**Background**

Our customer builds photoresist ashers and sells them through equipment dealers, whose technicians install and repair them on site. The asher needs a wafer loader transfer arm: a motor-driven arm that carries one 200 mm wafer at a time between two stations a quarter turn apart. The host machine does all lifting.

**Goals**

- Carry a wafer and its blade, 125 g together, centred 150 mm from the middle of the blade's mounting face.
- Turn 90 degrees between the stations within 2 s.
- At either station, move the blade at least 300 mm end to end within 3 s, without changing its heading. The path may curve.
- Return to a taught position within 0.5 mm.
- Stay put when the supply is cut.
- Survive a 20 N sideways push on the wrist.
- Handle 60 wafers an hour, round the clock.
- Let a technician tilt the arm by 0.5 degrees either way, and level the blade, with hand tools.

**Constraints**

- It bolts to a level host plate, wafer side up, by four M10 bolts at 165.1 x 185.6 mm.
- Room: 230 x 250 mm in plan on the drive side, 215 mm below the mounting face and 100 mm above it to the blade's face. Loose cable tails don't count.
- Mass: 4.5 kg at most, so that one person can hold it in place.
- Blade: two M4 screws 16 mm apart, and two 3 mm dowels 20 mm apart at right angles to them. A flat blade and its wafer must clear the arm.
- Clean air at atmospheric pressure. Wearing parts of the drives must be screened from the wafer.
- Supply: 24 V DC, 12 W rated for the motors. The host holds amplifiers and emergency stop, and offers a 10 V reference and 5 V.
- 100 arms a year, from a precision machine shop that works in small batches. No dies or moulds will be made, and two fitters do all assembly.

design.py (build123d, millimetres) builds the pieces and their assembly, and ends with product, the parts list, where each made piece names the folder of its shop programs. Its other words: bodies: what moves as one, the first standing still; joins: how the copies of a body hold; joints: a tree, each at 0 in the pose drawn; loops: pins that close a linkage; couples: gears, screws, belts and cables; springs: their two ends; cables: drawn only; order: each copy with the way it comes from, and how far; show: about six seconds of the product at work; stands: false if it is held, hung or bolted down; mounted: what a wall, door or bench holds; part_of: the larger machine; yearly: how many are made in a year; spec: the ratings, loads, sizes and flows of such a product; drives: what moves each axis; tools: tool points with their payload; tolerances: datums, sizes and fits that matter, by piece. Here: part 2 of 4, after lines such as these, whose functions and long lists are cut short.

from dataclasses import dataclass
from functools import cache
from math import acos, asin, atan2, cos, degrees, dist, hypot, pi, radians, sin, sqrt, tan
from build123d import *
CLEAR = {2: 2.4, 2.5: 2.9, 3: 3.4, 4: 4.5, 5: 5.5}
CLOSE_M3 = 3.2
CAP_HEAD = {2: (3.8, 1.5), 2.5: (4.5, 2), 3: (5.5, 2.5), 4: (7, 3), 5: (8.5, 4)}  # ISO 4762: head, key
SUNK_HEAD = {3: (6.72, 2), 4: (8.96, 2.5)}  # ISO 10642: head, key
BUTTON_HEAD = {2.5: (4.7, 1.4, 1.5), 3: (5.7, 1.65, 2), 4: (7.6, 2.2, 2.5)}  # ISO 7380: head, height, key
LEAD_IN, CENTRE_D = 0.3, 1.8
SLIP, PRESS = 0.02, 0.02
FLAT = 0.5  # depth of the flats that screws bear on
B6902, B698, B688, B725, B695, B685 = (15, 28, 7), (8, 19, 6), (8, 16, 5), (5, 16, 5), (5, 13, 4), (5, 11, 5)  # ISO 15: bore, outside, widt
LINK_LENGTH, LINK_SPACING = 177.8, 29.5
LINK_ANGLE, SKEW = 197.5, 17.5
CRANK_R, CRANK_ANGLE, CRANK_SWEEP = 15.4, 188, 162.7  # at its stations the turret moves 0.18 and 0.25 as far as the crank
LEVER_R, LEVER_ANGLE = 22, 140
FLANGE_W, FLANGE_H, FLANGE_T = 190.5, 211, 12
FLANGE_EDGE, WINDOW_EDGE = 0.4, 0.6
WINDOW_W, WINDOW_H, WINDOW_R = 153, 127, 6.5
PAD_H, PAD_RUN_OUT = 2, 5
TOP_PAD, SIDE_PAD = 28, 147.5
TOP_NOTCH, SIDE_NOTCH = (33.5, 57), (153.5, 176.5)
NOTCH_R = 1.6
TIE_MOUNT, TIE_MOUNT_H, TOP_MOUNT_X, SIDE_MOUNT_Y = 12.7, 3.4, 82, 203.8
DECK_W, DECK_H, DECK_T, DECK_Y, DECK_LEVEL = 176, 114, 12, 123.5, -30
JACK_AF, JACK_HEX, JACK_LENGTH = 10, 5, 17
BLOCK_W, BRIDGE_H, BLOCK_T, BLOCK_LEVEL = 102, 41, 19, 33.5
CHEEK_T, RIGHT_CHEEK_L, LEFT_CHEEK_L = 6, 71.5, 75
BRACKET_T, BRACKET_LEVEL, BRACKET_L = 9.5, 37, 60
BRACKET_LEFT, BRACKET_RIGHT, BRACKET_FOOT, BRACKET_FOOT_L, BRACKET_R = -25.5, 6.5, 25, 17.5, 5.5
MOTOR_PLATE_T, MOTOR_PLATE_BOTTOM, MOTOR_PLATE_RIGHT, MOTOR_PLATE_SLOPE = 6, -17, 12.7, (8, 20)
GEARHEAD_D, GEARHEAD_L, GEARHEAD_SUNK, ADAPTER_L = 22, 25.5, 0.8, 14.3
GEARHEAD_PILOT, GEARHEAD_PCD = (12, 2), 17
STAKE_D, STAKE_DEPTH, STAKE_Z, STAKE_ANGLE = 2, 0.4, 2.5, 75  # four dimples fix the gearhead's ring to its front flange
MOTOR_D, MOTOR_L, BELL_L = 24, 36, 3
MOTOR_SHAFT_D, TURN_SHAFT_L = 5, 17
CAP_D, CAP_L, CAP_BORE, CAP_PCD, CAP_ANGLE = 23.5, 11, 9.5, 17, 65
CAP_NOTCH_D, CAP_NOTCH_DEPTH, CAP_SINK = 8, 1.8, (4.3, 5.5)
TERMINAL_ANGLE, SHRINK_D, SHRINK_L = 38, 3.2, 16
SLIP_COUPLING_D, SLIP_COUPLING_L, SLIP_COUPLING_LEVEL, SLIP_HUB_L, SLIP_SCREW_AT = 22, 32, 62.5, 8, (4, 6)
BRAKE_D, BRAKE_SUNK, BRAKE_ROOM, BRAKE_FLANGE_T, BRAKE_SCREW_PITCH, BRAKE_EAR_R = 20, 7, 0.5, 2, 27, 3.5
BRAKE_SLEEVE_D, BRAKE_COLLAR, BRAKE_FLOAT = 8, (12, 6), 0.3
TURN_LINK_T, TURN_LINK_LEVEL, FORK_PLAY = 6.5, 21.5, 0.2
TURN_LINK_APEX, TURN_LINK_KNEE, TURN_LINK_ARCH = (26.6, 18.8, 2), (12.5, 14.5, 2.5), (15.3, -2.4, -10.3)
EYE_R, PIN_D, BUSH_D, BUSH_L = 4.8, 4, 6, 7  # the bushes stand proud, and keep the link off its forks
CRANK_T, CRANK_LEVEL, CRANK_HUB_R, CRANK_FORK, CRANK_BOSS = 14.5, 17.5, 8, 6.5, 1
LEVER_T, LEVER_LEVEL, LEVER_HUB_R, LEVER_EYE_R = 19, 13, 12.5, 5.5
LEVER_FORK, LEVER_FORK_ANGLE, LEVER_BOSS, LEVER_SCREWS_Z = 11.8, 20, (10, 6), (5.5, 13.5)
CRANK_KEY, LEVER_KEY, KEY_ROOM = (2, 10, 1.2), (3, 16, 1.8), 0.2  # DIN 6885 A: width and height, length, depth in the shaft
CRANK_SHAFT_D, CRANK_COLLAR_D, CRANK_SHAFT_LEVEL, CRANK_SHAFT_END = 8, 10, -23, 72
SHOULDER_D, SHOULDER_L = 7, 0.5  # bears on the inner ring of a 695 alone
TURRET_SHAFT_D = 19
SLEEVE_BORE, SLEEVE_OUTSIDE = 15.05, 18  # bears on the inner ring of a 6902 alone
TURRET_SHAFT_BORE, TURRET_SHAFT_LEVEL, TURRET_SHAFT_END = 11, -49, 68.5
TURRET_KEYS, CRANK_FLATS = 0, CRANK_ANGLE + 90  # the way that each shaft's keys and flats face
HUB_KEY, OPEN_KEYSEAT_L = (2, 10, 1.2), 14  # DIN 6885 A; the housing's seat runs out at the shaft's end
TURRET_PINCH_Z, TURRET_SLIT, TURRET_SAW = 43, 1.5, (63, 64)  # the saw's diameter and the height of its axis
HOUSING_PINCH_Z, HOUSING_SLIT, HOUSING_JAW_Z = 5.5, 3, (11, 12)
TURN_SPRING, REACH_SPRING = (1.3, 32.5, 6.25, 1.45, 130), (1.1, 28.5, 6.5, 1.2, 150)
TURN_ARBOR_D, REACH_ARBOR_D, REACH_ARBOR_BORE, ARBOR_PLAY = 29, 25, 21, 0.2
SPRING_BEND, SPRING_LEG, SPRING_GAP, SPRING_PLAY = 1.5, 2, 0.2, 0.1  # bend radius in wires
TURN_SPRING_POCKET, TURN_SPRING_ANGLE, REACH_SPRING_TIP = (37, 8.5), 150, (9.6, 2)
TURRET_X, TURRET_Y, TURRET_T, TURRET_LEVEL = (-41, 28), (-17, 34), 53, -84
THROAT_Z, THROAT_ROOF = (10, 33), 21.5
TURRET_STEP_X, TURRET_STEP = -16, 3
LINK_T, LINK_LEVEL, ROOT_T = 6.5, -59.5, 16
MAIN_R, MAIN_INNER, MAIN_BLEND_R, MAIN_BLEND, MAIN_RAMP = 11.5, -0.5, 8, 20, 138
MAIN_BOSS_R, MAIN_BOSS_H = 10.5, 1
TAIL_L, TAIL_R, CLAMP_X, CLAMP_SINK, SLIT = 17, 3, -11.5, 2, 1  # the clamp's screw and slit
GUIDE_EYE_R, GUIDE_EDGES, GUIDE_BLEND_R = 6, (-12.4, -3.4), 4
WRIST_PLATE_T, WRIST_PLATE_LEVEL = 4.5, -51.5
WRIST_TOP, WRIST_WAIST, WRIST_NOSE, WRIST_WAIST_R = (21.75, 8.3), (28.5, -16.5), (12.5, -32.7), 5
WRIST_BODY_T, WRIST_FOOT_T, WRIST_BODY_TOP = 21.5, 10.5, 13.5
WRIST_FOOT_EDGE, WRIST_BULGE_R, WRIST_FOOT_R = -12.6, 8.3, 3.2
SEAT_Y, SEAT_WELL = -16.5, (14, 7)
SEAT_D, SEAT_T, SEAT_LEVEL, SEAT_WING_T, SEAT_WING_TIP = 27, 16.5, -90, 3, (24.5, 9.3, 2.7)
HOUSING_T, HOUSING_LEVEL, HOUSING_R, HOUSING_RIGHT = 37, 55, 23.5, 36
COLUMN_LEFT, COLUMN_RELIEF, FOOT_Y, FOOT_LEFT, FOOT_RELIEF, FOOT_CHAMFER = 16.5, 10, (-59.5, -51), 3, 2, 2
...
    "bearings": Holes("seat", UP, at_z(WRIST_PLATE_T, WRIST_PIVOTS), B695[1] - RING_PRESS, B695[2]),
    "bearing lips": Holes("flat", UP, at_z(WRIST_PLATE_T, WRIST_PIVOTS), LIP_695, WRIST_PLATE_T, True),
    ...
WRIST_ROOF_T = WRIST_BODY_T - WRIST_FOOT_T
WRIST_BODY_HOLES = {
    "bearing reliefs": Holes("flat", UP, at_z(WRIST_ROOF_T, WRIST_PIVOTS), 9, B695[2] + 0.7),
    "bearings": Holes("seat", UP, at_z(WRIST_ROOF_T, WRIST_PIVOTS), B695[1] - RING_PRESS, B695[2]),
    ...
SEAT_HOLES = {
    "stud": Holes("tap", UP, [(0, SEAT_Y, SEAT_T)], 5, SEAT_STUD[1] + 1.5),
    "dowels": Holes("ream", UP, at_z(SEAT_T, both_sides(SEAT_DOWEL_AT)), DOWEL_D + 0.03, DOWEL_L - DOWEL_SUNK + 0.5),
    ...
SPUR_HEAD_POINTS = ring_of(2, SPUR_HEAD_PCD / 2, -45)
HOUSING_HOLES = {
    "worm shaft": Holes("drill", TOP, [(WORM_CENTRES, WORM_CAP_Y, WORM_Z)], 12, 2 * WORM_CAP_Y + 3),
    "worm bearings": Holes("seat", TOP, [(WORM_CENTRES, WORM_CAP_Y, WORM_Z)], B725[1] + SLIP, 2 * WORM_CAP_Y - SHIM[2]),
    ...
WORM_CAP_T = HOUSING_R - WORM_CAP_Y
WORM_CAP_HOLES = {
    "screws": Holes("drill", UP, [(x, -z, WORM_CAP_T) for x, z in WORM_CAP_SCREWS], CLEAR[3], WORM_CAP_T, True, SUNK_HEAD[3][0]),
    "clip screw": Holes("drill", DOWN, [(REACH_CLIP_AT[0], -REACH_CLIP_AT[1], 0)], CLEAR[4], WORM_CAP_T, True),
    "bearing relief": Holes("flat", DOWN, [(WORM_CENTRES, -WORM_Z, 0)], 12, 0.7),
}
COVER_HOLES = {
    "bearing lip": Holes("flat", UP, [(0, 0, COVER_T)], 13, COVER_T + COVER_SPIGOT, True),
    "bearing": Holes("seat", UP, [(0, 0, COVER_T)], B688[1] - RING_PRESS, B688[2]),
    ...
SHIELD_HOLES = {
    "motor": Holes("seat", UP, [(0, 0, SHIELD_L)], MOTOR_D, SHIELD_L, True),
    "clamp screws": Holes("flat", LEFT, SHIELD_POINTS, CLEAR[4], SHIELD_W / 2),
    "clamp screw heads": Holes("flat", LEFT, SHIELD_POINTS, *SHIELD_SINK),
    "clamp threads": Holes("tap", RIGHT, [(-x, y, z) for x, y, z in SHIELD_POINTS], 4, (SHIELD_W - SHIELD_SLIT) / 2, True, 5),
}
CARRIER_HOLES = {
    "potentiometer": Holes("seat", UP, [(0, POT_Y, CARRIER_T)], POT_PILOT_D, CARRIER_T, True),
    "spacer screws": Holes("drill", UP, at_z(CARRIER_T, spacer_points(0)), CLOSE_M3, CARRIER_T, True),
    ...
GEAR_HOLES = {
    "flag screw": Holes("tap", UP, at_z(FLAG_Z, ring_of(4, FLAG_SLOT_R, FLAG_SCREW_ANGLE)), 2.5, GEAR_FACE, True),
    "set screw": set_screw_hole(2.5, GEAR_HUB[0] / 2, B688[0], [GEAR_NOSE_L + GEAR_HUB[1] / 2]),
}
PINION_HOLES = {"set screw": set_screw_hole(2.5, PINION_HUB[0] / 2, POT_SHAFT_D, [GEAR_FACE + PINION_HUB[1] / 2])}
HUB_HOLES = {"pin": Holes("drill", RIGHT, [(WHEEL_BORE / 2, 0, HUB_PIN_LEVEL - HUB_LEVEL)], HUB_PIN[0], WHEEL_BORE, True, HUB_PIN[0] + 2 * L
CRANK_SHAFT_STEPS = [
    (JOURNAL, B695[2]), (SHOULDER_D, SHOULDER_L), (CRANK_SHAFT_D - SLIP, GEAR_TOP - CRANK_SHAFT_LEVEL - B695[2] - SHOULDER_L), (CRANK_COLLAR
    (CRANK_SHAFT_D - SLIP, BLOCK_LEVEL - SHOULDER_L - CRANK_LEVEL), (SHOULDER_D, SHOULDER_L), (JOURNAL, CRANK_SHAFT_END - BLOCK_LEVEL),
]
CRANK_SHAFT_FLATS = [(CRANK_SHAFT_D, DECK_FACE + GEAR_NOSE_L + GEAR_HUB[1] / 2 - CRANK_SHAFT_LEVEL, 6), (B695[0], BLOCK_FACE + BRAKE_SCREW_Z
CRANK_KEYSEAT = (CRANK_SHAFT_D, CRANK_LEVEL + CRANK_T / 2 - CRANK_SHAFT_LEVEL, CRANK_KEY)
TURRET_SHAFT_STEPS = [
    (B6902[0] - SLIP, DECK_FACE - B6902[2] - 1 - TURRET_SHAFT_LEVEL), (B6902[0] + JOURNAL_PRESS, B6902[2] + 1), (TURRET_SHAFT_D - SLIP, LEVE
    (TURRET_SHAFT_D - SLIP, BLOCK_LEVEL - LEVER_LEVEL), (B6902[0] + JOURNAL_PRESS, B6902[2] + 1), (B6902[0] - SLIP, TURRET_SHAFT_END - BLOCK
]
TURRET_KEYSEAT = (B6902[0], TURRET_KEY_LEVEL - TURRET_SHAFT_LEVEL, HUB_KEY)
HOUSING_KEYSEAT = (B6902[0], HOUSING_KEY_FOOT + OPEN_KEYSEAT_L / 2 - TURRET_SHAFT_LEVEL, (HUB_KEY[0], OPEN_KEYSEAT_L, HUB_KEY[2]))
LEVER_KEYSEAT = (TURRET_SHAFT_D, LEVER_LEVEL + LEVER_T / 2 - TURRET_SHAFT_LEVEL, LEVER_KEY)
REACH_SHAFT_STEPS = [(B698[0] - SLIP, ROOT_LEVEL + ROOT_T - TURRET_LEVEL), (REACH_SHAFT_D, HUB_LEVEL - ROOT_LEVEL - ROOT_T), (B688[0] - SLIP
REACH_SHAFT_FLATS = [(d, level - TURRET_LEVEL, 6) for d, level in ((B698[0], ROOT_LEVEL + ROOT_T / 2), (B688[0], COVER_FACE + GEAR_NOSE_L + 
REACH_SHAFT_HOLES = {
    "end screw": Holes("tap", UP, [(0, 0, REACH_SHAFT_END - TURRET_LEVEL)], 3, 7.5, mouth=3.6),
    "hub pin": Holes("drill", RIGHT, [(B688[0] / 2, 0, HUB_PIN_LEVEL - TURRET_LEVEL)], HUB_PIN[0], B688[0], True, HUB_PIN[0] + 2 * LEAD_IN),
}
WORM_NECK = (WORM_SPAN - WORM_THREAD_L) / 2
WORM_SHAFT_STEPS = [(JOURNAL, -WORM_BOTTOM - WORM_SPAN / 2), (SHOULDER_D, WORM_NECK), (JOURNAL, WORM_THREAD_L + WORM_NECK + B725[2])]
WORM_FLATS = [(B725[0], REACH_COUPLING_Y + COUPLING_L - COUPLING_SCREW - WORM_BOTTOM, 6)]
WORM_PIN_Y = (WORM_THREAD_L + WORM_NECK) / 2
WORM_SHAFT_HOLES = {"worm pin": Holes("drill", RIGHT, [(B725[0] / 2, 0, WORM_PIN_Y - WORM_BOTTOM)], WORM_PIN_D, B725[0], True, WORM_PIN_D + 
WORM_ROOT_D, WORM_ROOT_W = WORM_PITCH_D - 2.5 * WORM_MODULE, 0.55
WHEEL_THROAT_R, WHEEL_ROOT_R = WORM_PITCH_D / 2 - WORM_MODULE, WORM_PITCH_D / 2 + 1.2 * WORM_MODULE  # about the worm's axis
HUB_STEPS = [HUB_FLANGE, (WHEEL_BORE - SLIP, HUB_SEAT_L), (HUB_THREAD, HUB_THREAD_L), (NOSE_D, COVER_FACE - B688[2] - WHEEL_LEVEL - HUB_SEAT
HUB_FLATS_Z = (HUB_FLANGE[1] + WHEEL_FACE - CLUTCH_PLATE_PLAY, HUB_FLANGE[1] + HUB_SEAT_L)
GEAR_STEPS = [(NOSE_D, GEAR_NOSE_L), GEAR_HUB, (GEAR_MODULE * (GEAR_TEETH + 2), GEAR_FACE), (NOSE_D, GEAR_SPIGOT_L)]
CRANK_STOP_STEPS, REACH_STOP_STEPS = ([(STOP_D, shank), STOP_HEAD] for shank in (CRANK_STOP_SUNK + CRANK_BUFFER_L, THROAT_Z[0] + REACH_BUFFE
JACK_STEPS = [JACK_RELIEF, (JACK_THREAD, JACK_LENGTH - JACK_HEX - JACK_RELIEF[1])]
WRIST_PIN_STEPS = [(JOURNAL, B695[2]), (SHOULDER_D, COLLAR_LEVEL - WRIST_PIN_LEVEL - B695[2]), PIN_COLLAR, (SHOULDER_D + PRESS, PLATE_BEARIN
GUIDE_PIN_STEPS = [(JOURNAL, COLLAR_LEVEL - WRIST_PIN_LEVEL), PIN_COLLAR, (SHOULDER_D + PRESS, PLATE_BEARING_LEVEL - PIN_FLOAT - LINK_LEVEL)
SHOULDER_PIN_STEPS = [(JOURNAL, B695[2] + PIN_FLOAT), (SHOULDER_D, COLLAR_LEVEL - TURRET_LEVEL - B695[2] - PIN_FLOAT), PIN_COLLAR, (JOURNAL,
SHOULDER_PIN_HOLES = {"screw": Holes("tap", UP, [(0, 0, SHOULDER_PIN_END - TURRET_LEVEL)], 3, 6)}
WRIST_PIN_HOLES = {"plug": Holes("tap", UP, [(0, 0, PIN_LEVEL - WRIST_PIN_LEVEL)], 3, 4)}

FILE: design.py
def outline(*corners):
    """A polygon through (x, y) corners; a third number rounds that corner."""
    with BuildSketch() as sketch:
        with BuildLine():
            Polyline([c[:2] for c in corners], close=True)
        make_face()
        for x, y, r in (c for c in corners if len(c) == 3):
            fillet(sketch.vertices().sort_by_distance((x, y, 0))[0], r)
    return sketch.sketch


def tangent_outline(*circles):
    """Arcs and their tangents, anticlockwise round (x, y, radius) circles; a negative radius is a hollow."""
    pairs = list(zip(circles, circles[1:] + circles[:1]))
    headings = [degrees(atan2(b[1] - a[1], b[0] - a[0]) - asin((b[2] - a[2]) / dist(a[:2], b[:2]))) for a, b in pairs]
    with BuildSketch() as sketch:
        with BuildLine():
            for (a, b), before, after in zip(pairs, headings[-1:] + headings, headings):
                sweep = (after - before) % 360 if a[2] > 0 else -((before - after) % 360)
                ThreePointArc([polar(a[2], before + sweep * k - 90, *a[:2]) for k in (0, 0.5, 1)])
                Line(polar(a[2], after - 90, *a[:2]), polar(b[2], after - 90, *b[:2]))
        make_face()
    return sketch.sketch


def rectangle(xs, ys):
    return outline((xs[0], ys[0]), (xs[1], ys[0]), (xs[1], ys[1]), (xs[0], ys[1]))


def lathe_profile(steps, z=0, sharp=()):
    """(radius, z) along a stepped outside. Ends and shoulders are chamfered, but for the steps listed as sharp."""
    points = []
    for k, (d, length) in enumerate(steps):
        r = d / 2
        for other, end, inward in ((k - 1, z, 1), (k + 1, z + length, -1)):
            drop = r - (steps[other][0] / 2 if 0 <= other < len(steps) else 0)
            edge = 0 if k in sharp or length < 1 or drop <= 0 else LEAD_IN if drop > 0.5 else min(drop, 0.1)
            if 0 < drop < 0.1:
                points += [(r, end + inward * 0.5)]
            else:
                points += [(r - edge, end), (r, end + inward * edge)][::inward] if edge else [(r, end)]
        z += length
    return points


def turn(steps, bore=0, z=0, sharp=(), centres=False):
    """Revolves a stepped profile about z, with a chamfered bore or with centre holes to be ground on."""
    points = lathe_profile(steps, z, sharp)
    low, high, r = points[0][1], points[-1][1], bore / 2
    mouth, sunk = (CENTRE_D / 2, CENTRE_D / 2 / tan(radians(30))) if centres else (r + LEAD_IN, LEAD_IN)
    inside = [(mouth, high), (r, high - sunk), (r, low + sunk), (mouth, low)] if bore or centres else [(0, high), (0, low)]
    revolve(Plane.XZ * outline(*points, *inside), Axis.Z)


def drill(table):
    """Cuts each group of holes. Threads stand at their major diameter, and blind holes end in the drill's point."""
    for holes in table.values():
        r, sink, (pilot, deep) = holes.d / 2, holes.countersink / 2, holes.pilot
        side = [(sink, 0), (r, r - sink)] if sink else [(r, 0)]
        side.append((r, -holes.depth))
        if holes.through or holes.kind in ("flat", "seat"):
            side.append((0, -holes.depth))
        else:
            side += [(pilot / 2, -holes.depth), (pilot / 2, -deep)] if pilot < holes.d else []
            side.append((0, -deep - pilot / 2 / tan(radians(59))))
        with BuildPart() as tool:
            revolve(Plane.XZ * outline((0, 0), *side), Axis.Z)
        with Locations(holes.places()):
            add(tool.part, mode=Mode.SUBTRACT)


def lead_in(d, z):
    """Chamfers the far mouth of a bore on the z axis."""
    with Locations((0, 0, z)):
        Cone(d / 2 + LEAD_IN, d / 2, LEAD_IN, align=(Align.CENTER, Align.CENTER, Align.MIN), rotation=(180 if z else 0, 0, 0), mode=Mode.SUBTRACT)


def mill_flats(flats):
    for d, z, length in flats:
        with Locations((d / 2 - FLAT, 0, z)):
            Box(2 * FLAT, d, length, align=(Align.MIN, Align.CENTER, Align.CENTER), mode=Mode.SUBTRACT)


def key_shape(d, z, key, mode=Mode.ADD):
    """A round-ended key where it lies in its shaft, or the seat for it."""
    width, length, sunk = key
    with BuildSketch(Plane((d / 2 - sunk, 0, z), UP, RIGHT)) as sketch:
        SlotOverall(length, width)
    extrude(sketch.sketch, width, mode=mode)


def key_top(d, key):
    return d / 2 - key[2] + key[0]


def keyway(d, key, length, angle, z=0):
    with Locations(Pos(0, 0, z) * Rot(0, 0, angle)):
        Box(key_top(d, key) + KEY_ROOM, key[0], length, align=(Align.MIN, Align.CENTER, Align.MIN), mode=Mode.SUBTRACT)


def slab(xs, ys, zs, mode=Mode.ADD):
    with Locations((xs[0], ys[0], zs[0])):
        Box(xs[1] - xs[0], ys[1] - ys[0], zs[1] - zs[0], align=Align.MIN, mode=mode)


def disc(d, z0, z1, mode=Mode.ADD, at=(0, 0)):
    with Locations((*at, z0)):
        Cylinder(d / 2, z1 - z0, align=(Align.CENTER, Align.CENTER, Align.MIN), mode=mode)


def tooth_flank(module, teeth, backlash):
    """An involute of 20 degrees at its root, pitch circle and tip, as (radius, degrees from the middle of its tooth)."""
    pitch_r = module * teeth / 2
    base_r = pitch_r * cos(radians(20))

    def involute(r):
        angle = acos(min(base_r / r, 1))
        return tan(angle) - angle

    return [(r, degrees(pi / 2 / teeth - backlash / 2 / pitch_r + involute(pitch_r) - involute(r))) for r in (pitch_r - 1.25 * module, pitch_r, pitch_r + module)]


def tooth_outline(module, teeth, backlash):
    """All the teeth, one of them on +x."""
    flank = tooth_flank(module, teeth, backlash)
    rising, falling = ([polar(r, side * half) for r, half in flank] for side in (-1, 1))
    with BuildLine() as tooth:
        ThreePointArc(rising)
        Line(rising[2], falling[2])
        ThreePointArc(falling[::-1])
        Line(falling[0], polar(flank[0][0], 360 / teeth - flank[0][1]))
    return Face(Wire([edge.rotate(Axis.Z, 360 * k / teeth) for k in range(teeth) for edge in tooth.edges()]))


def flange_outline():
    right, top, run_out = FLANGE_W / 2, FLANGE_H, sqrt(PAD_RUN_OUT**2 - (PAD_RUN_OUT - PAD_H) ** 2)
    pad_x, pad_y = right + PAD_H, top + PAD_H
    with BuildSketch() as sketch:
        with BuildLine():
            Polyline((TOP_PAD - run_out, top), (-right, top), (-right, 0), (right, 0), (right, SIDE_PAD - run_out))
            RadiusArc((right, SIDE_PAD - run_out), (pad_x, SIDE_PAD), PAD_RUN_OUT)
            Polyline((pad_x, SIDE_PAD), (pad_x, pad_y), (TOP_PAD, pad_y))
            RadiusArc((TOP_PAD, pad_y), (TOP_PAD - run_out, top), PAD_RUN_OUT)
        make_face()
    return sketch.sketch


def notch_outlines():
    """Each is drawn on well past its pad."""
    (a, b), (c, d), right, top, past = TOP_NOTCH, SIDE_NOTCH, FLANGE_W / 2, FLANGE_H, 5 * PAD_H
    return [outline((a, top, NOTCH_R), (b, top, NOTCH_R), (b, top + past), (a, top + past)), outline((right, c, NOTCH_R), (right + past, c), (right + past, d), (right, d, NOTCH_R))]


def window_outline():
    return outline(*mirrored([(WINDOW_W / 2, DECK_Y + j * WINDOW_H / 2, WINDOW_R) for j in (-1, 1)]))


def make_flange():
    with BuildPart() as part:
        extrude(flange_outline(), FLANGE_T, dir=UP)
        extrude(window_outline(), FLANGE_T, dir=UP, mode=Mode.SUBTRACT)
        chamfer([edge for face in part.faces().filter_by(Plane.XY) for edge in face.inner_wires()[0].edges()], WINDOW_EDGE)
        for notch in notch_outlines():
            extrude(notch, FLANGE_T, dir=UP, mode=Mode.SUBTRACT)
        drill(FLANGE_HOLES)
    return part.part


def deck_outline():
    return rectangle((-DECK_W / 2, DECK_W / 2), (-DECK_H / 2, DECK_H / 2))


def make_deck():
    with BuildPart() as part:
        extrude(deck_outline(), DECK_T, dir=UP)
        chamfer(part.edges().filter_by(Plane.XY), FLANGE_EDGE)
        drill(DECK_HOLES)
    return part.part


def make_jack_screw():
    with BuildPart() as part:
        with BuildSketch():
            RegularPolygon(JACK_AF / 2, 6, major_radius=False)
        extrude(amount=JACK_HEX)
        turn(JACK_STEPS, z=JACK_HEX, sharp=[0])
        disc(CLEAR[4], 0, JACK_LENGTH, Mode.SUBTRACT)
    return part.part


def cheek_outline(length):
    return Plane.YZ * rectangle((-BRIDGE_H / 2, BRIDGE_H / 2), (0, length))


def cheek(length, holes):
    with BuildPart() as part:
        extrude(cheek_outline(length), CHEEK_T / 2, both=True)
        drill(holes)
    return part.part


def make_right_cheek():
    return cheek(RIGHT_CHEEK_L, RIGHT_CHEEK_HOLES)


def make_left_cheek():
    return cheek(LEFT_CHEEK_L, LEFT_CHEEK_HOLES)


def cross_block_outline():
    return rectangle((-BLOCK_W / 2, BLOCK_W / 2), (-BRIDGE_H / 2, BRIDGE_H / 2))


def make_cross_block():
    with BuildPart() as part:
        extrude(cross_block_outline(), BLOCK_T, dir=UP)
        drill(CROSS_BLOCK_HOLES)
    return part.part


def bracket_outline():
    return outline((BRACKET_LEFT, 0), (BRACKET_LEFT, -BRACKET_L), (BRACKET_RIGHT, -BRACKET_L), (BRACKET_RIGHT, -BRACKET_FOOT_L, BRACKET_R), (BRACKET_FOOT, -BRACKET_FOOT_L), (BRACKET_FOOT, 0))


def make_motor_bracket():
    with BuildPart() as part:
        extrude(bracket_outline(), BRACKET_T, dir=UP)
        drill(BRACKET_HOLES)
    return part.part


def motor_plate_outline():
    low, high = MOTOR_PLATE_SLOPE
    return outline((BRACKET_LEFT, MOTOR_PLATE_BOTTOM), (MOTOR_PLATE_RIGHT, MOTOR_PLATE_BOTTOM), (MOTOR_PLATE_RIGHT, low), (BRACKET_RIGHT, high, BRACKET_R), (BRACKET_RIGHT, MOTOR_PLATE_TOP), (BRACKET_LEFT, MOTOR_PLATE_TOP))


def make_motor_plate():
    with BuildPart() as part:
        extrude(motor_plate_outline(), MOTOR_PLATE_T, dir=UP)
        drill(MOTOR_PLATE_HOLES)
    return part.part


def make_motor_cap():
    with BuildPart() as part:
        turn([(CAP_D, CAP_L)], CAP_BORE)
        for point in CAP_NOTCH_POINTS:
            disc(CAP_NOTCH_D, 0, CAP_NOTCH_DEPTH, Mode.SUBTRACT, point)
        drill(CAP_HOLES)
    return part.part


def make_crank_shaft():
    with BuildPart() as part:
        turn(CRANK_SHAFT_STEPS, centres=True)
        mill_flats(CRANK_SHAFT_FLATS)
        key_shape(*CRANK_KEYSEAT, Mode.SUBTRACT)
    return part.part


def fork_levels(level):
    """Where the turn link's slot lies in a fork that starts at this level."""
    middle = TURN_LINK_LEVEL + TURN_LINK_T / 2 - level
    return middle - BUSH_L / 2 - FORK_PLAY, middle + BUSH_L / 2 + FORK_PLAY


def crank_outline():
    return tangent_outline((0, 0, CRANK_HUB_R), (CRANK_R, 0, EYE_R), (0, CRANK_BOSS, CRANK_HUB_R))


def make_crank():
    with BuildPart() as part:
        extrude(crank_outline(), CRANK_T, dir=UP)
        slab((CRANK_FORK, 2 * CRANK_R), (-CRANK_R, CRANK_R), fork_levels(CRANK_LEVEL), Mode.SUBTRACT)
        drill(CRANK_HOLES)
        lead_in(CRANK_SHAFT_D, 0)
        keyway(CRANK_SHAFT_D, CRANK_KEY, CRANK_T, CRANK_FLATS - CRANK_ANGLE)
    return part.part


def lever_outline():
    return tangent_outline((0, 0, LEVER_HUB_R), (*LEVER_EYE, LEVER_EYE_R), (*polar(1, 50), LEVER_HUB_R), (*polar(LEVER_BOSS[0], LEVER_BOSS_ANGLE), LEVER_BOSS[1]))


def make_turn_lever():
    with BuildPart() as part:
        extrude(lever_outline(), LEVER_T, dir=UP)
        slab((LEVER_FORK, 2 * LEVER_R), (-LEVER_R, LEVER_R), fork_levels(LEVER_LEVEL), Mode.SUBTRACT)
        drill(LEVER_HOLES)
        lead_in(TURRET_SHAFT_D, 0)
        keyway(TURRET_SHAFT_D, LEVER_KEY, LEVER_T, LEVER_BOSS_ANGLE)
    return part.part


def turn_link_outline():
    """Arched to pass over the crank's hub."""
    return tangent_outline((0, 0, EYE_R), TURN_LINK_ARCH, (TURN_LINK_L, 0, EYE_R), TURN_LINK_APEX, TURN_LINK_KNEE)


def make_turn_link():
    with BuildPart() as part:
        extrude(turn_link_outline(), TURN_LINK_T, dir=UP)
        drill(TURN_LINK_HOLES)
    return part.part


def make_turret_shaft():
    with BuildPart() as part:
        turn(TURRET_SHAFT_STEPS, TURRET_SHAFT_BORE)
        for keyseat in (TURRET_KEYSEAT, LEVER_KEYSEAT, HOUSING_KEYSEAT):
            key_shape(*keyseat, Mode.SUBTRACT)
    return part.part


def sleeve(length):
    with BuildPart() as part:
        turn([(SLEEVE_OUTSIDE, length)], SLEEVE_BORE)
    return part.part


def make_turret_sleeve():
    return sleeve(TURRET_SLEEVE_L)


def make_housing_sleeve():
    return sleeve(HOUSING_SLEEVE_L)


def stop_pin(steps):
    with BuildPart() as part:
        turn(steps, sharp=[1])
    return part.part


def make_crank_stop_pin():
    return stop_pin(CRANK_STOP_STEPS)


def make_reach_stop_pin():
    return stop_pin(REACH_STOP_STEPS)


def make_turret_block():
    with BuildPart() as part:
        extrude(rectangle(TURRET_X, TURRET_Y), TURRET_T, dir=UP)
        drill(TURRET_HOLES)
        lead_in(B6902[0], TURRET_T)
        keyway(B6902[0], HUB_KEY, TURRET_T - THROAT_Z[1], TURRET_KEYS, THROAT_Z[1])
        slab(TURRET_X, (TURRET_Y[0], THROAT_ROOF), THROAT_Z, Mode.SUBTRACT)
        slab((TURRET_X[0], TURRET_STEP_X), TURRET_Y, (TURRET_T - TURRET_STEP, TURRET_T), Mode.SUBTRACT)
        with BuildSketch(Plane.YZ), Locations((TURRET_Y[0] / 2, TURRET_SAW[1])):
            SlotCenterToCenter(-TURRET_Y[0], TURRET_SAW[0])
        extrude(amount=TURRET_SLIT / 2, both=True, mode=Mode.SUBTRACT)
    return part.part


def make_reach_shaft():
    with BuildPart() as part:
        turn(REACH_SHAFT_STEPS, sharp=[1], centres=True)
        mill_flats(REACH_SHAFT_FLATS)
        drill(REACH_SHAFT_HOLES)
    return part.part


def main_link_outline():
    """The bar keeps to +y, so that the guide link can close up to it."""
    blend_y, tail_x, tail_y = MAIN_INNER - MAIN_BLEND_R, TAIL_R - TAIL_L, MAIN_R - TAIL_R
    return tangent_outline((tail_x, -tail_y, TAIL_R), (0, 0, MAIN_R), (MAIN_BLEND, blend_y, -MAIN_BLEND_R), (LINK_LENGTH - MAIN_BLEND, blend_y, -MAIN_BLEND_R), (LINK_LENGTH, 0, MAIN_R), (tail_x, tail_y, TAIL_R))

def main_link_relief():
    """Seen from the side: what is cut away to thin the link toward the wrist."""
    rise, end = ROOT_T - LINK_T, LINK_LENGTH + MAIN_R
    return Plane.XZ * outline((MAIN_RAMP - rise, 0), (end, 0), (end, rise), (MAIN_RAMP, rise))


def make_main_link():
    with BuildPart() as part:
        extrude(main_link_outline(), ROOT_T, dir=UP)
        extrude(main_link_relief(), 2 * MAIN_R, both=True, mode=Mode.SUBTRACT)
        disc(2 * MAIN_BOSS_R, ROOT_T, ROOT_T + MAIN_BOSS_H, at=(LINK_LENGTH, 0))
        drill(MAIN_LINK_HOLES)
        slab((-TAIL_L, 0), (-SLIT / 2, SLIT / 2), (0, ROOT_T), Mode.SUBTRACT)
    return part.part


def guide_link_outline():
    corner_y, blend_x, blend_y = GUIDE_EDGES[0] + GUIDE_EYE_R, GUIDE_EYE_R + GUIDE_BLEND_R + 1, GUIDE_EDGES[1] + GUIDE_BLEND_R
    return tangent_outline((0, corner_y, GUIDE_EYE_R), (LINK_LENGTH, corner_y, GUIDE_EYE_R), (LINK_LENGTH, 0, GUIDE_EYE_R), (LINK_LENGTH - blend_x, blend_y, -GUIDE_BLEND_R), (blend_x, blend_y, -GUIDE_BLEND_R), (0, 0, GUIDE_EYE_R))


def make_guide_link():
    """Its boss stands on the shoulder bearing's inner ring."""
    with BuildPart() as part:
        extrude(guide_link_outline(), LINK_T, dir=UP)
        disc(SHOULDER_D, LINK_T, JAW_LEVEL - LINK_LEVEL)
        drill(GUIDE_LINK_HOLES)
    return part.part


def make_shoulder_pin():
    """It slides in, and its screw clamps the guide link between the collar and the shoulder bearing."""
    with BuildPart() as part:
        turn(SHOULDER_PIN_STEPS)
        drill(SHOULDER_PIN_HOLES)
    return part.part


def make_guide_pin():
    with BuildPart() as part:
        turn(GUIDE_PIN_STEPS)
    return part.part


def make_wrist_pin():
    with BuildPart() as part:
        turn(WRIST_PIN_STEPS)
        drill(WRIST_PIN_HOLES)
    return part.part


def wrist_plate_outline():
    return outline(*mirrored([WRIST_NOSE, (*WRIST_WAIST, WRIST_WAIST_R), WRIST_TOP]))


def make_wrist_plate():
    with BuildPart() as part:
        extrude(wrist_plate_outline(), WRIST_PLATE_T, dir=UP)
        drill(WRIST_PLATE_HOLES)
    return part.part


def wrist_body_outline():
    return outline(*mirrored([WRIST_NOSE, (*WRIST_WAIST, WRIST_WAIST_R), (WRIST_WAIST[0], WRIST_BODY_TOP)]))


def wrist_foot_outline():
    with BuildSketch() as sketch:
        add(wrist_body_outline())
        split(bisect_by=Plane.XZ.offset(-WRIST_FOOT_EDGE))
        with Locations((0, SEAT_Y)):
            Circle(WRIST_BULGE_R)
        fillet(sketch.vertices().sort_by_distance((0, WRIST_FOOT_EDGE, 0)).filter_by(lambda v: abs(v.Y - WRIST_FOOT_EDGE) < 0.01)[:2], WRIST_FOOT_R)
    return sketch.sketch


def make_wrist_body():
    with BuildPart() as part:
        extrude(wrist_body_outline(), WRIST_ROOF_T, dir=UP)
        extrude(wrist_foot_outline(), WRIST_BODY_T, dir=UP)
        drill(WRIST_BODY_HOLES)
    return part.part


def seat_wing_outline():
    x, y, r = SEAT_WING_TIP
    return tangent_outline((0, SEAT_Y, SEAT_D / 2), (x, y, r), (-x, y, r))


def make_blade_seat():
    """The blade's face is at z = 0."""
    with BuildPart() as part:
        disc(SEAT_D, 0, SEAT_T, at=(0, SEAT_Y))
        extrude(Plane.XY.offset(SEAT_T) * seat_wing_outline(), SEAT_WING_T, dir=DOWN)
        drill(SEAT_HOLES)
    return part.part


def housing_outline():
    """Hub, column and motor foot."""
    foot = [(FOOT_LEFT + FOOT_CHAMFER, FOOT_Y[1]), (FOOT_LEFT, FOOT_Y[1] - FOOT_CHAMFER), (FOOT_LEFT, FOOT_Y[0]), (HOUSING_RIGHT, FOOT_Y[0])]
    with BuildSketch() as sketch:
        Circle(HOUSING_R)
        add(outline((0, HOUSING_R), (0, -HOUSING_R), (COLUMN_LEFT, -HOUSING_R), (COLUMN_LEFT, FOOT_Y[1]), *foot, (HOUSING_RIGHT, HOUSING_R)))
    return sketch.sketch


def make_worm_housing():
    with BuildPart() as part:
        extrude(housing_outline(), HOUSING_T, dir=UP)
        slab((WORM_CAP_LEFT, HOUSING_RIGHT), (WORM_CAP_Y, HOUSING_R), (0, HOUSING_T), Mode.SUBTRACT)
        slab((0, HOUSING_RIGHT), (FOOT_Y[1], -HOUSING_R), (0, COLUMN_RELIEF), Mode.SUBTRACT)
        slab((0, HOUSING_RIGHT), FOOT_Y, (0, FOOT_RELIEF), Mode.SUBTRACT)
        drill(HOUSING_HOLES)
        lead_in(B6902[0], 0)
        keyway(B6902[0], HUB_KEY, HOUSING_T, TURRET_KEYS - SKEW)
        slab((-HOUSING_R, 0), (-HOUSING_R, HOUSING_R), HOUSING_JAW_Z, Mode.SUBTRACT)
        slab((-HOUSING_SLIT, 0), (-HOUSING_R, 0), (0, HOUSING_JAW_Z[1]), Mode.SUBTRACT)
    return part.part


def worm_cap_outline():
    return rectangle((WORM_CAP_LEFT + 0.2, HOUSING_RIGHT), (-HOUSING_T, 0))


def make_worm_cap():
    with BuildPart() as part:
        extrude(worm_cap_outline(), WORM_CAP_T, dir=UP)
        drill(WORM_CAP_HOLES)
    return part.part


def make_worm_shaft():
    with BuildPart() as part:
        turn(WORM_SHAFT_STEPS)
        mill_flats(WORM_FLATS)
        drill(WORM_SHAFT_HOLES)
    return part.part


def make_wheel_hub():
    """The wheel is squeezed against its flange, and covers the cross pin. Two flats key the clutch plate."""
    with BuildPart() as part:
        turn(HUB_STEPS, B688[0])
        for side in (-1, 1):
            slab(sorted((side * HUB_FLATS / 2, side * WHEEL_BORE)), (-WHEEL_BORE, WHEEL_BORE), HUB_FLATS_Z, Mode.SUBTRACT)
        drill(HUB_HOLES)
    return part.part


def clutch_plate_outline():
    """Its notch takes the reach spring's lower leg."""
    wire = REACH_SPRING[0]
    with BuildSketch() as bore:
        Circle((WHEEL_BORE + CLUTCH_PLATE_PLAY) / 2)
        Rectangle(HUB_FLATS + CLUTCH_PLATE_PLAY, 2 * WHEEL_BORE, mode=Mode.INTERSECT)
    with BuildSketch() as sketch:
        Circle(CLUTCH_PLATE_D / 2)
        add(bore.sketch, mode=Mode.SUBTRACT)
        with Locations((REACH_SPRING_TIP[0] - wire + CLUTCH_PLATE_D / 2, REACH_SPRING_TIP[1])):
            SlotOverall(CLUTCH_PLATE_D, wire + CLUTCH_PLATE_PLAY, mode=Mode.SUBTRACT)
    return sketch.sketch


def make_clutch_plate():
    with BuildPart() as part:
        extrude(clutch_plate_outline(), CLUTCH_PLATE_T, dir=UP)
    return part.part


def spring_tip(spring, upright):
    """The lower end of a spring's wire, and the way that the wire sets out from it."""
    wire, d = spring[:2]
    bend = SPRING_BEND * wire
    return (Vector(d / 2, bend, -bend - SPRING_LEG), Vector(UP)) if upright else (Vector(REACH_SPRING_TIP), Vector(RIGHT))


def torsion_spring(spring, upright):
    """Left-hand coils from +x and z = 0. The upper leg is upright; the lower one is upright too, or points inward."""
    wire, d, coils, pitch = spring[:4]
    bend, (tip, way) = SPRING_BEND * wire, spring_tip(spring, upright)
    top = Vector(*spring_leg(spring, 0, 1), coils * pitch + bend + SPRING_LEG)
    with BuildPart() as part:
        with BuildSketch(Plane.XY.offset(-wire / 2)):
            Circle((d + wire) / 2 + 0.02)
            Circle((d - wire) / 2 - 0.02, mode=Mode.SUBTRACT)
        extrude(amount=coils * pitch + wire)
        for end, inward, radius, coil in ((tip, way, tip.Y, Vector(d / 2, 0)), (top, Vector(DOWN), bend, Vector(*polar(d / 2, -360 * coils), coils * pitch))):
            knee = end + inward * ((coil - end).dot(inward) - radius)
            with BuildLine() as leg:
                Line(end, knee)
                TangentArc(knee, coil, tangent=inward)
            with BuildSketch(Plane(end, z_dir=inward)):
                Circle(wire / 2)
            sweep(path=leg.wire())
    return part.part


def make_turn_spring():
    return torsion_spring(TURN_SPRING, upright=True)


def make_reach_spring():
    return torsion_spring(REACH_SPRING, upright=False)


def make_turn_arbor():
    with BuildPart() as part:
        turn([(TURN_ARBOR_D, TURN_ARBOR_L)], TURN_ARBOR_BORE)
    return part.part


def make_reach_arbor():
    """It stands on the clutch plate, and covers the disc spring and the nut's corners."""
    with BuildPart() as part:
        turn([(REACH_ARBOR_D, REACH_ARBOR_L)], sharp=[0])
        disc(REACH_ARBOR_BORE, 0, REACH_ARBOR_L, Mode.SUBTRACT)
        disc(REACH_ARBOR_RECESS[0], 0, REACH_ARBOR_RECESS[1], Mode.SUBTRACT)
    return part.part


def cover_outline():
    with BuildSketch() as sketch:
        Circle(HOUSING_R)
        add(outline(*mirrored([(HOUSING_R, 0), (EAR_OUTER, EAR_ROOT), (EAR_OUTER, EAR_TOP - EAR_CHAMFER), (EAR_OUTER - EAR_CHAMFER, EAR_TOP), (EAR_INNER, EAR_TOP), (EAR_INNER, EAR_ROOT, 4.5)])))
    return sketch.sketch


def make_housing_cover():
    """Its two ears carry the sensor unit and guard the potentiometer's leads."""
    with BuildPart() as part:
        extrude(cover_outline(), COVER_T, dir=UP)
        disc(WHEEL_POCKET[0] - 2 * SLIP, -COVER_SPIGOT, 0)
        chamfer(part.edges().sort_by(Axis.Z)[0], LEAD_IN)
        drill(COVER_HOLES)
    return part.part


def shield_outline():
    return outline(*mirrored([(SHIELD_W / 2, -SHIELD_FRONT), (SHIELD_W / 2, SHIELD_BACK - SHIELD_CHAMFER), (SHIELD_W / 2 - SHIELD_CHAMFER, SHIELD_BACK)]))


def make_motor_shield():
    with BuildPart() as part:
        extrude(shield_outline(), SHIELD_L, dir=UP)
        drill(SHIELD_HOLES)
        slab((-SHIELD_SLIT / 2, SHIELD_SLIT / 2), (-SHIELD_FRONT, 0), (0, SHIELD_L), Mode.SUBTRACT)
    return part.part


def carrier_outline():
    return outline(*mirrored([(CARRIER_X, CARRIER_BOTTOM), (CARRIER_X, CARRIER_SHOULDER), CARRIER_TOP]))


def make_sensor_carrier():
    with BuildPart() as part:
        extrude(carrier_outline(), CARRIER_T, dir=UP)
        drill(CARRIER_HOLES)
    return part.part


def make_spacer():
    with BuildPart() as part:
        turn([(SPACER_D, SPACER_L)])
        disc(CLOSE_M3, 0, SPACER_L, Mode.SUBTRACT)
    return part.part


def make_sensor_gear():
    with BuildPart() as part:
        turn(GEAR_STEPS, B688[0], sharp=[2])
        with BuildSketch(Plane.XY.offset(GEAR_Z)):
            Circle(GEAR_STEPS[2][0] / 2 + 1)
            add(tooth_outline(GEAR_MODULE, GEAR_TEETH, GEAR_BACKLASH), mode=Mode.SUBTRACT)
        extrude(amount=GEAR_FACE, mode=Mode.SUBTRACT)
        drill(GEAR_HOLES)
    return part.part


def flag_outline(rim):
    """Two lobes, one for the switch at each end of the travel."""
    with BuildSketch() as sketch:
        with BuildLine():
            for a, b in zip(rim, rim[1:] + rim[:1]):
                if a[0] == b[0]:
                    ThreePointArc(polar(*a), polar(a[0], a[1] + (b[1] - a[1]) % 360 / 2), polar(*b))
                else:
                    Line(polar(*a), polar(*b))
        make_face()
        Circle(NOSE_D / 2 + 0.15, mode=Mode.SUBTRACT)
    return sketch.sketch


def turn_flag_outline():
    """Both stations are taught on the potentiometer, so this flag is never set: a plain hole clocks it."""
    with BuildSketch() as sketch:
        add(flag_outline(TURN_FLAG_RIM))
        with Locations(polar(FLAG_SLOT_R, CRANK_FLATS + FLAG_SCREW_ANGLE - 90)):
            Circle(CLEAR[2.5] / 2, mode=Mode.SUBTRACT)
    return sketch.sketch


def reach_flag_outline():
    """It is set in its curved slot."""
    with BuildSketch() as sketch:
        add(flag_outline(REACH_FLAG_RIM))
        SlotArc(Edge.make_circle(FLAG_SLOT_R, start_angle=REACH_FLAG_SLOT_ANGLE - FLAG_SLOT / 2, end_angle=REACH_FLAG_SLOT_ANGLE + FLAG_SLOT / 2), CLEAR[2.5], mode=Mode.SUBTRACT)
    return sketch.sketch


def make_turn_flag():
    with BuildPart() as part:
        extrude(turn_flag_outline(), FLAG_T, dir=UP)
    return part.part


def make_reach_flag():
    with BuildPart() as part:
        extrude(reach_flag_outline(), FLAG_T, dir=UP)
    return part.part




def hexagon_socket(key, top, depth):
    extrude(Plane.XY.offset(top) * outline(*ring_of(6, key / sqrt(3), 0)), depth, dir=DOWN, mode=Mode.SUBTRACT)


def screw(d, length, head, key, socket):
    """A socket screw from the side of its head, as (radius, z) from the top down."""
    with BuildPart() as part:
        revolve(Plane.XZ * outline((0, head[0][1]), *head, (d / 2, 0.12 * d - length), (0.38 * d, -length), (0, -length)), Axis.Z)
        hexagon_socket(key, head[0][1], socket)
    return part.part


@cache
def cap_screw(d, length):
    head, key = CAP_HEAD[d]
    return screw(d, length, [(head / 2 - 0.09 * d, d), (head / 2, 0.9 * d), (head / 2, 0), (d / 2, 0)], key, 0.55 * d)


@cache
def sunk_screw(d, length):
    head, key = SUNK_HEAD[d]
    return screw(d, length, [(head / 2, 0), (d / 2, (d - head) / 2)], key, 0.44 * d)


@cache
def button_screw(d, length):
    head, height, key = BUTTON_HEAD[d]
    return screw(d, length, [(0.22 * head, height), (0.36 * head, 0.75 * height), (0.455 * head, 0.4 * height), (head / 2, 0.15 * height), (head / 2, 0), (d / 2, 0)], key, 0.6 * height)


@cache
def set_screw(d, length):
    return screw(d, length, [(d / 2, 0)], d / 2, 0.39 * length)


@cache
def ring(bore, outside, height):
    with BuildPart() as part:
        disc(outside, 0, height)
        disc(bore, 0, height, Mode.SUBTRACT)
    return part.part


@cache
def dowel(d, length):
    with BuildPart() as part:
        disc(d, 0, length)
        chamfer(part.edges().filter_by(GeomType.CIRCLE), d / 10)
    return part.part


def spring_pin(d, length):
    with BuildPart() as part:
        turn([(d + PRESS, length)])
        disc(0.6 * d, 0, length, Mode.SUBTRACT)
    return part.part


def nut(d, across, height):
    with BuildPart() as part:
        with BuildSketch():
            RegularPolygon(across / 2, 6, major_radius=False)
            Circle(d / 2, mode=Mode.SUBTRACT)
        extrude(amount=height)
    return part.part


def lock_nut(d, across, height, collar, overall):
    with BuildPart() as part:
        add(nut(d, across, height))
        with Locations((0, 0, height)):
            add(ring(d, collar, overall - height))
    return part.part


def stud(d, length):
    with BuildPart() as part:
        disc(d, -length, 0)
        chamfer(part.edges().sort_by(Axis.Z)[0], 0.12 * d)
    return part.part


def parallel_key(keyseat):
    with BuildPart() as part:
        key_shape(*keyseat)
    return part.part


def inner_ring(bore, outside, width):
    return ring(bore, round(bore + 0.32 * (outside - bore), 1), width)


@cache
def outer_ring(bore, outside, width):
    """With its shields, which lie a little below the faces."""
    with BuildPart() as part:
        add(ring(round(bore + 0.36 * (outside - bore), 1), outside, width))
        for z in (0, width - 0.3):
            disc(outside - 0.25 * (outside - bore), z, z + 0.3, Mode.SUBTRACT)
    return part.part


def make_coupling():
    with BuildPart() as part:
        add(ring(MOTOR_SHAFT_D, COUPLING_D, COUPLING_L))
        for k in range(-2, 3):
            with Locations((0, 0, COUPLING_L / 2 + 2 * k - 0.2)):
                add(ring(COUPLING_D - 4, COUPLING_D, 0.4), mode=Mode.SUBTRACT)
        drill(COUPLING_HOLES)
    return part.part


def make_slip_coupling():
    """A clamp hub at each end; its friction plates and sliding disc are not drawn"""
    r = SLIP_COUPLING_D / 2
    with BuildPart() as part:
        turn([(SLIP_COUPLING_D, SLIP_COUPLING_L)], MOTOR_SHAFT_D)
        for end, inward in ((0, 1), (SLIP_COUPLING_L, -1)):
            cut = end + inward * SLIP_HUB_L
            slab((-0.5, 0.5), (0, r), sorted((end, cut)), Mode.SUBTRACT)
            slab((-r, r), (0, r), (cut - 0.4, cut + 0.4), Mode.SUBTRACT)
        drill(SLIP_COUPLING_HOLES)
    return part.part


def make_crank_brake():
    """The case, with its flange on z = 0. Its friction discs and spring are not drawn"""
    with BuildPart() as part:
        turn([(BRAKE_D, BRAKE_SUNK + BRAKE_FLANGE_T)], z=-BRAKE_SUNK)
        with BuildSketch():
            SlotCenterToCenter(BRAKE_SCREW_PITCH, 2 * BRAKE_EAR_R)
        extrude(amount=BRAKE_FLANGE_T)
        disc(BRAKE_SLEEVE_D + BRAKE_FLOAT, -BRAKE_SUNK, BRAKE_FLANGE_T, Mode.SUBTRACT)
        drill(BRAKE_HOLES)
    return part.part


def make_crank_brake_hub():
    """It floats in the case, and so is no third bearing."""
    with BuildPart() as part:
        turn([(BRAKE_SLEEVE_D, BRAKE_SUNK + BRAKE_FLANGE_T + BRAKE_FLOAT), BRAKE_COLLAR], B695[0], -BRAKE_SUNK)
        drill(BRAKE_HUB_HOLES)
    return part.part


def make_worm():
    """Single start, right hand, about its middle. The groove passes -x at the wheel's height."""
    root, outside = WORM_ROOT_D / 2, WORM_PITCH_D / 2 + WORM_MODULE
    mouth = WORM_ROOT_W / 2 + (outside + 0.2 - root) * tan(radians(20))
    groove_section = Plane.XZ * outline((root, -WORM_ROOT_W / 2), (outside + 0.2, -mouth), (outside + 0.2, mouth), (root, WORM_ROOT_W / 2))
    with BuildPart() as groove:
        with BuildLine() as path:
            Helix(WORM_LEAD, WORM_LEAD, root)
        sweep(groove_section, path.line, is_frenet=True)
    with BuildPart() as part:
        turn([(2 * outside, WORM_THREAD_L), (WORM_ROOT_D - 0.2, 1.5), (WORM_HUB_D, WORM_NECK - 1.5)], B725[0], -WORM_THREAD_L / 2)
        for k in range(-4, 4):
            with Locations((0, 0, (k - 0.5) * WORM_LEAD)):
                add(groove.part, mode=Mode.SUBTRACT)
        drill({"pin": Holes("drill", RIGHT, [(WORM_HUB_D / 2, 0, WORM_PIN_Y)], WORM_PIN_D, WORM_HUB_D, True)})
    return part.part


def wheel_flank(r, z, side):
    """A point on the flank of the gap about +x: as far as the worm's thread reaches there while it rolls through."""

    def reach(angle):
        x = WORM_CENTRES - r * cos(angle)
        half = (WORM_LEAD - WORM_ROOT_W + WORM_BACKLASH) / 2 - (hypot(x, z) - WORM_ROOT_D / 2) * tan(radians(20))
        along = r * sin(angle) - WORM_LEAD * atan2(z, x) / (2 * pi)
        return side * angle + (half - side * along) * 2 * pi / (WHEEL_TEETH * WORM_LEAD)

    angles = [radians(k / 4) for k in range(-120, 121)]
    return polar(r, side * degrees(max(reach(a) for a in angles if hypot(WORM_CENTRES - r * cos(a), z) < WHEEL_ROOT_R + 0.01)))


def make_worm_wheel():
    """Throated, about its middle: each gap wraps round the worm, so that the flanks touch along lines. It runs in grease."""
    with BuildPart() as gap:
        for z in (k * (WHEEL_FACE / 2 + 0.1) / 2 for k in range(-2, 3)):
            root, tip = WORM_CENTRES - sqrt(WHEEL_ROOT_R**2 - z**2), WORM_CENTRES - sqrt(WHEEL_THROAT_R**2 - z**2) + 0.05
            upper, lower = ([wheel_flank(root + k * (tip - root), z, side) for k in (0, 0.5, 1)] for side in (1, -1))
            with BuildSketch(Plane.XY.offset(z)):
                with BuildLine():
                    ThreePointArc(upper)
                    Polyline(upper[2], (tip + 0.5, upper[2][1]), (tip + 0.5, lower[2][1]), lower[2])
                    ThreePointArc(lower[::-1])
                    Line(lower[0], upper[0])
                make_face()
        loft()
    with BuildPart() as part:
        turn([(WHEEL_D, WHEEL_FACE)], WHEEL_BORE, -WHEEL_FACE / 2, sharp=[0])
        Torus(WORM_CENTRES, WHEEL_THROAT_R, mode=Mode.SUBTRACT)
        with PolarLocations(0, WHEEL_TEETH, 180 / WHEEL_TEETH):
            add(gap.part, mode=Mode.SUBTRACT)
    return part.part


def make_sensor_pinion():
    """Two halves, sprung against each other, so that both flanks bear. Their springs are not drawn"""
    spread, half = degrees(GEAR_BACKLASH / (GEAR_MODULE * PINION_TEETH / 2)), (GEAR_FACE - 0.1) / 2
    teeth = tooth_outline(GEAR_MODULE, PINION_TEETH, GEAR_BACKLASH)
    with BuildPart() as part:
        turn([(PINION_HUB[0], GEAR_FACE + PINION_HUB[1])], POT_SHAFT_D, sharp=[0])
        for z, side in ((0, -1), (GEAR_FACE - half, 1)):
            extrude(Pos(0, 0, z) * Rot(0, 0, side * spread) * (teeth - Face(Wire.make_circle(POT_SHAFT_D))), half, dir=UP)
        drill(PINION_HOLES)
    return part.part


SLIP_SCREW_POINTS = [(SLIP_COUPLING_D / 2, SLIP_SCREW_AT[1], z) for z in (SLIP_HUB_L / 2, SLIP_COUPLING_L - SLIP_HUB_L / 2)]
SLIP_COUPLING_HOLES = {
    "screw heads": Holes("flat", RIGHT, SLIP_SCREW_POINTS, 5, SLIP_COUPLING_D / 2 - SLIP_SCREW_AT[0]),
    "screws": Holes("flat", RIGHT, SLIP_SCREW_POINTS, CLEAR[2.5], SLIP_COUPLING_D / 2),
    "threads": Holes("tap", RIGHT, [(-0.5, y, z) for _, y, z in SLIP_SCREW_POINTS], 2.5, SLIP_COUPLING_D / 2, True),
}
COUPLING_HOLES = {"set screws": set_screw_hole(3, COUPLING_D / 2, MOTOR_SHAFT_D, [COUPLING_SCREW, COUPLING_L - COUPLING_SCREW])}
BRAKE_HOLES = {"screws": Holes("drill", UP, at_z(BRAKE_FLANGE_T, ring_of(2, BRAKE_SCREW_PITCH / 2, 0)), CLEAR[3], BRAKE_FLANGE_T, True)}
BRAKE_HUB_HOLES = {"set screw": set_screw_hole(3, BRAKE_COLLAR[0] / 2, B695[0], [BRAKE_SCREW_Z])}
GEARHEAD_HOLES = {"screws": Holes("tap", DOWN, at_z(0, GEARHEAD_POINTS), 2, 4)}
BELL_HOLES = {"cap screws": Holes("tap", UP, at_z(BELL_L, CAP_POINTS), 2, BELL_L, True)}
OUTPUT_DEPTH = 8


def make_turn_gearhead():
    with BuildPart() as part:
        turn([(GEARHEAD_PILOT[0] - SLIP, GEARHEAD_PILOT[1]), (GEARHEAD_D, GEARHEAD_L)], z=-GEARHEAD_PILOT[1])
        disc(MOTOR_SHAFT_D + 0.06, -GEARHEAD_PILOT[1], OUTPUT_DEPTH, Mode.SUBTRACT)
        drill(GEARHEAD_HOLES)
        with PolarLocations(GEARHEAD_D / 2, 4, STAKE_ANGLE), Locations((0, 0, STAKE_Z)):
            Cylinder(STAKE_D / 2, 2 * STAKE_DEPTH, rotation=(0, 90, 0), mode=Mode.SUBTRACT)
    return part.part


def make_motor_adapter():
    with BuildPart() as part:
        turn([(GEARHEAD_D, ADAPTER_L)])
    return part.part


def make_turn_motor():
    with BuildPart() as part:
        disc(MOTOR_D, 0, MOTOR_L)
        fillet(part.edges().sort_by(Axis.Z)[0], 1)
    return part.part


SHRINK_R = (MOTOR_D + SHRINK_D) / 2 + 0.2


def make_motor_end_bell():
    """With its two solder tags, sleeved and bent forward along the can."""
    with BuildPart() as part:
        disc(MOTOR_D, 0, BELL_L)
        disc(CAP_BORE - 0.1, BELL_L, BELL_L + 1)
        for angle in (-TERMINAL_ANGLE, TERMINAL_ANGLE):
            disc(SHRINK_D, BELL_L - SHRINK_L, BELL_L, at=polar(SHRINK_R, angle))
            disc(SHRINK_D, 0.5, BELL_L, at=polar(MOTOR_D / 2, angle))
        drill(BELL_HOLES)
    return part.part


def output_shaft(length):
    """Stands out toward -z from the gearhead's face, with a flat toward +x."""
    with BuildPart() as part:
        turn([(MOTOR_SHAFT_D - SLIP, length + OUTPUT_DEPTH - 0.1)], z=-length)
        mill_flats([(MOTOR_SHAFT_D, 5 - length, 10)])
    return part.part


def make_reach_gearhead():
    with BuildPart() as part:
        turn([(SPUR_HEAD_PILOT[0] - SLIP, SPUR_HEAD_PILOT[1]), (SPUR_HEAD_D, SPUR_HEAD_L)], z=-SPUR_HEAD_PILOT[1])
        disc(MOTOR_SHAFT_D + 0.06, -SPUR_HEAD_PILOT[1], OUTPUT_DEPTH, Mode.SUBTRACT)
        for point in SPUR_HEAD_POINTS:
            disc(CLEAR[2], 0, SPUR_HEAD_L, Mode.SUBTRACT, point)
            disc(3.9, SPUR_HEAD_GRIP, SPUR_HEAD_L, Mode.SUBTRACT, point)
    return part.part


REACH_TAGS = [(MOTOR_D / 2 + 2, REACH_MOTOR_L - 7), (MOTOR_D / 2 + 4, REACH_MOTOR_L - 2)]


def make_reach_motor():
    """Its two tags stand out toward +y, into the shield's slit."""
    with BuildPart() as part:
        turn([(MOTOR_D - SLIP, REACH_MOTOR_L)])
        for r, z in REACH_TAGS:
            slab((-0.9, 0.9), (0, r + 0.8), (z, z + 0.6))
    return part.part


POT_LUGS = [90 + k * POT_LUG_ANGLE for k in (-1, 0, 1)]

def make_potentiometer():
    with BuildPart() as part:
        turn([(POT_PILOT_D - SLIP, POT_STEP), (POT_FLANGE_D, POT_STEP), (POT_PILOT_D, POT_STEP), (POT_D, POT_L - 2 * POT_STEP)], z=-POT_STEP, sharp=[1, 3])
        fillet(part.edges().group_by(Axis.Z)[-1], 1)
        disc(POT_D - 6.5, POT_L - 0.3, POT_L, Mode.SUBTRACT)
        disc(POT_SHAFT_D + 0.04, -POT_STEP, OUTPUT_DEPTH, Mode.SUBTRACT)
        with Locations([Plane((*polar(POT_LUG_R, angle), POT_LUG_Z), z_dir=(*polar(1, angle), 0)) for angle in POT_LUGS]):
            Cylinder(1.3, 4, align=(Align.CENTER, Align.CENTER, Align.MAX))
    return part.part


def make_potentiometer_shaft():
    with BuildPart() as part:
        turn([(POT_SHAFT_D - SLIP, POT_SHAFT_L + OUTPUT_DEPTH - 0.1)], z=-POT_SHAFT_L)
        slab((POT_SHAFT_D / 2 - POT_FLAT, POT_SHAFT_D), (-POT_SHAFT_D, POT_SHAFT_D), (-POT_SHAFT_L, 9 - POT_SHAFT_L), Mode.SUBTRACT)
    return part.part


def make_servo_cleat():
    with BuildPart() as part:
        disc(2 * CLEAT_R - POT_FLANGE_D - 0.3, 0, POT_STEP)
        disc(CLEAT_D, POT_STEP - CLEAT_BITE, CLEAT_H)
        disc(CLEAR[2.5], 0, CLEAT_H, Mode.SUBTRACT)
    return part.part


def make_optical_switch():
    """Drawn as the right-hand one of a sensor unit, about the middle of its width."""
    middle, tab_y = FLAG_Z + FLAG_T / 2, SWITCH_SCREW_PITCH / 2 + 2.5
    with BuildPart() as part:
        slab(SWITCH_X, (-SWITCH_W / 2, SWITCH_W / 2), SWITCH_Z)
        slab((CARRIER_X, CARRIER_X + SWITCH_TAB), (-tab_y, tab_y), (SWITCH_Z[1] - 1, POT_Z + 0.5))
        slab((0, SWITCH_SLOT_X), (-SWITCH_W, SWITCH_W), (middle - SWITCH_GAP / 2, middle + SWITCH_GAP / 2), Mode.SUBTRACT)
        drill({"screws": Holes("drill", RIGHT, [(CARRIER_X + SWITCH_TAB, i * SWITCH_SCREW_PITCH / 2, POT_Z - CARRIER_T / 2) for i in (-1, 1)], CLEAR[2], SWITCH_TAB, True)})
    return part.part


def make_tie_mount():
    with BuildPart() as part:
        slab((-TIE_MOUNT / 2, TIE_MOUNT / 2), (-TIE_MOUNT / 2, TIE_MOUNT / 2), (0, TIE_MOUNT_H))
        chamfer(part.edges().group_by(Axis.Z)[-1], 1.6)
        slab((-1.6, 1.6), (-TIE_MOUNT, TIE_MOUNT), (1, 2.3), Mode.SUBTRACT)
        for side in (-1, 1):
            slab((-1.6, 1.6), sorted((side, side * TIE_MOUNT)), (1, TIE_MOUNT_H), Mode.SUBTRACT)
    return part.part


@cache
def cable_tie(length, width):
    """Drawn up round a bundle of this section that runs along z; the head is on +x."""
    with BuildPart() as part:
        with BuildSketch():
            RectangleRounded(length + 2 * TIE_T, width + 2 * TIE_T, width / 2 + TIE_T - 0.05)
            RectangleRounded(length, width, width / 2 - 0.05, mode=Mode.SUBTRACT)
        extrude(amount=TIE_W / 2, both=True)
        slab((length / 2 + 0.2, length / 2 + TIE_HEAD), (-TIE_HEAD / 2, TIE_HEAD / 2), (-TIE_HEAD / 2, TIE_HEAD / 2))
        slab((length / 2 + 2, length / 2 + 3), (-TIE_HEAD, TIE_HEAD), (-TIE_W / 2, TIE_W / 2), Mode.SUBTRACT)
    return part.part


CLIP_CENTRE = (CLIP_REACH, 0, CLIP_BORE / 2 + CLIP_T)
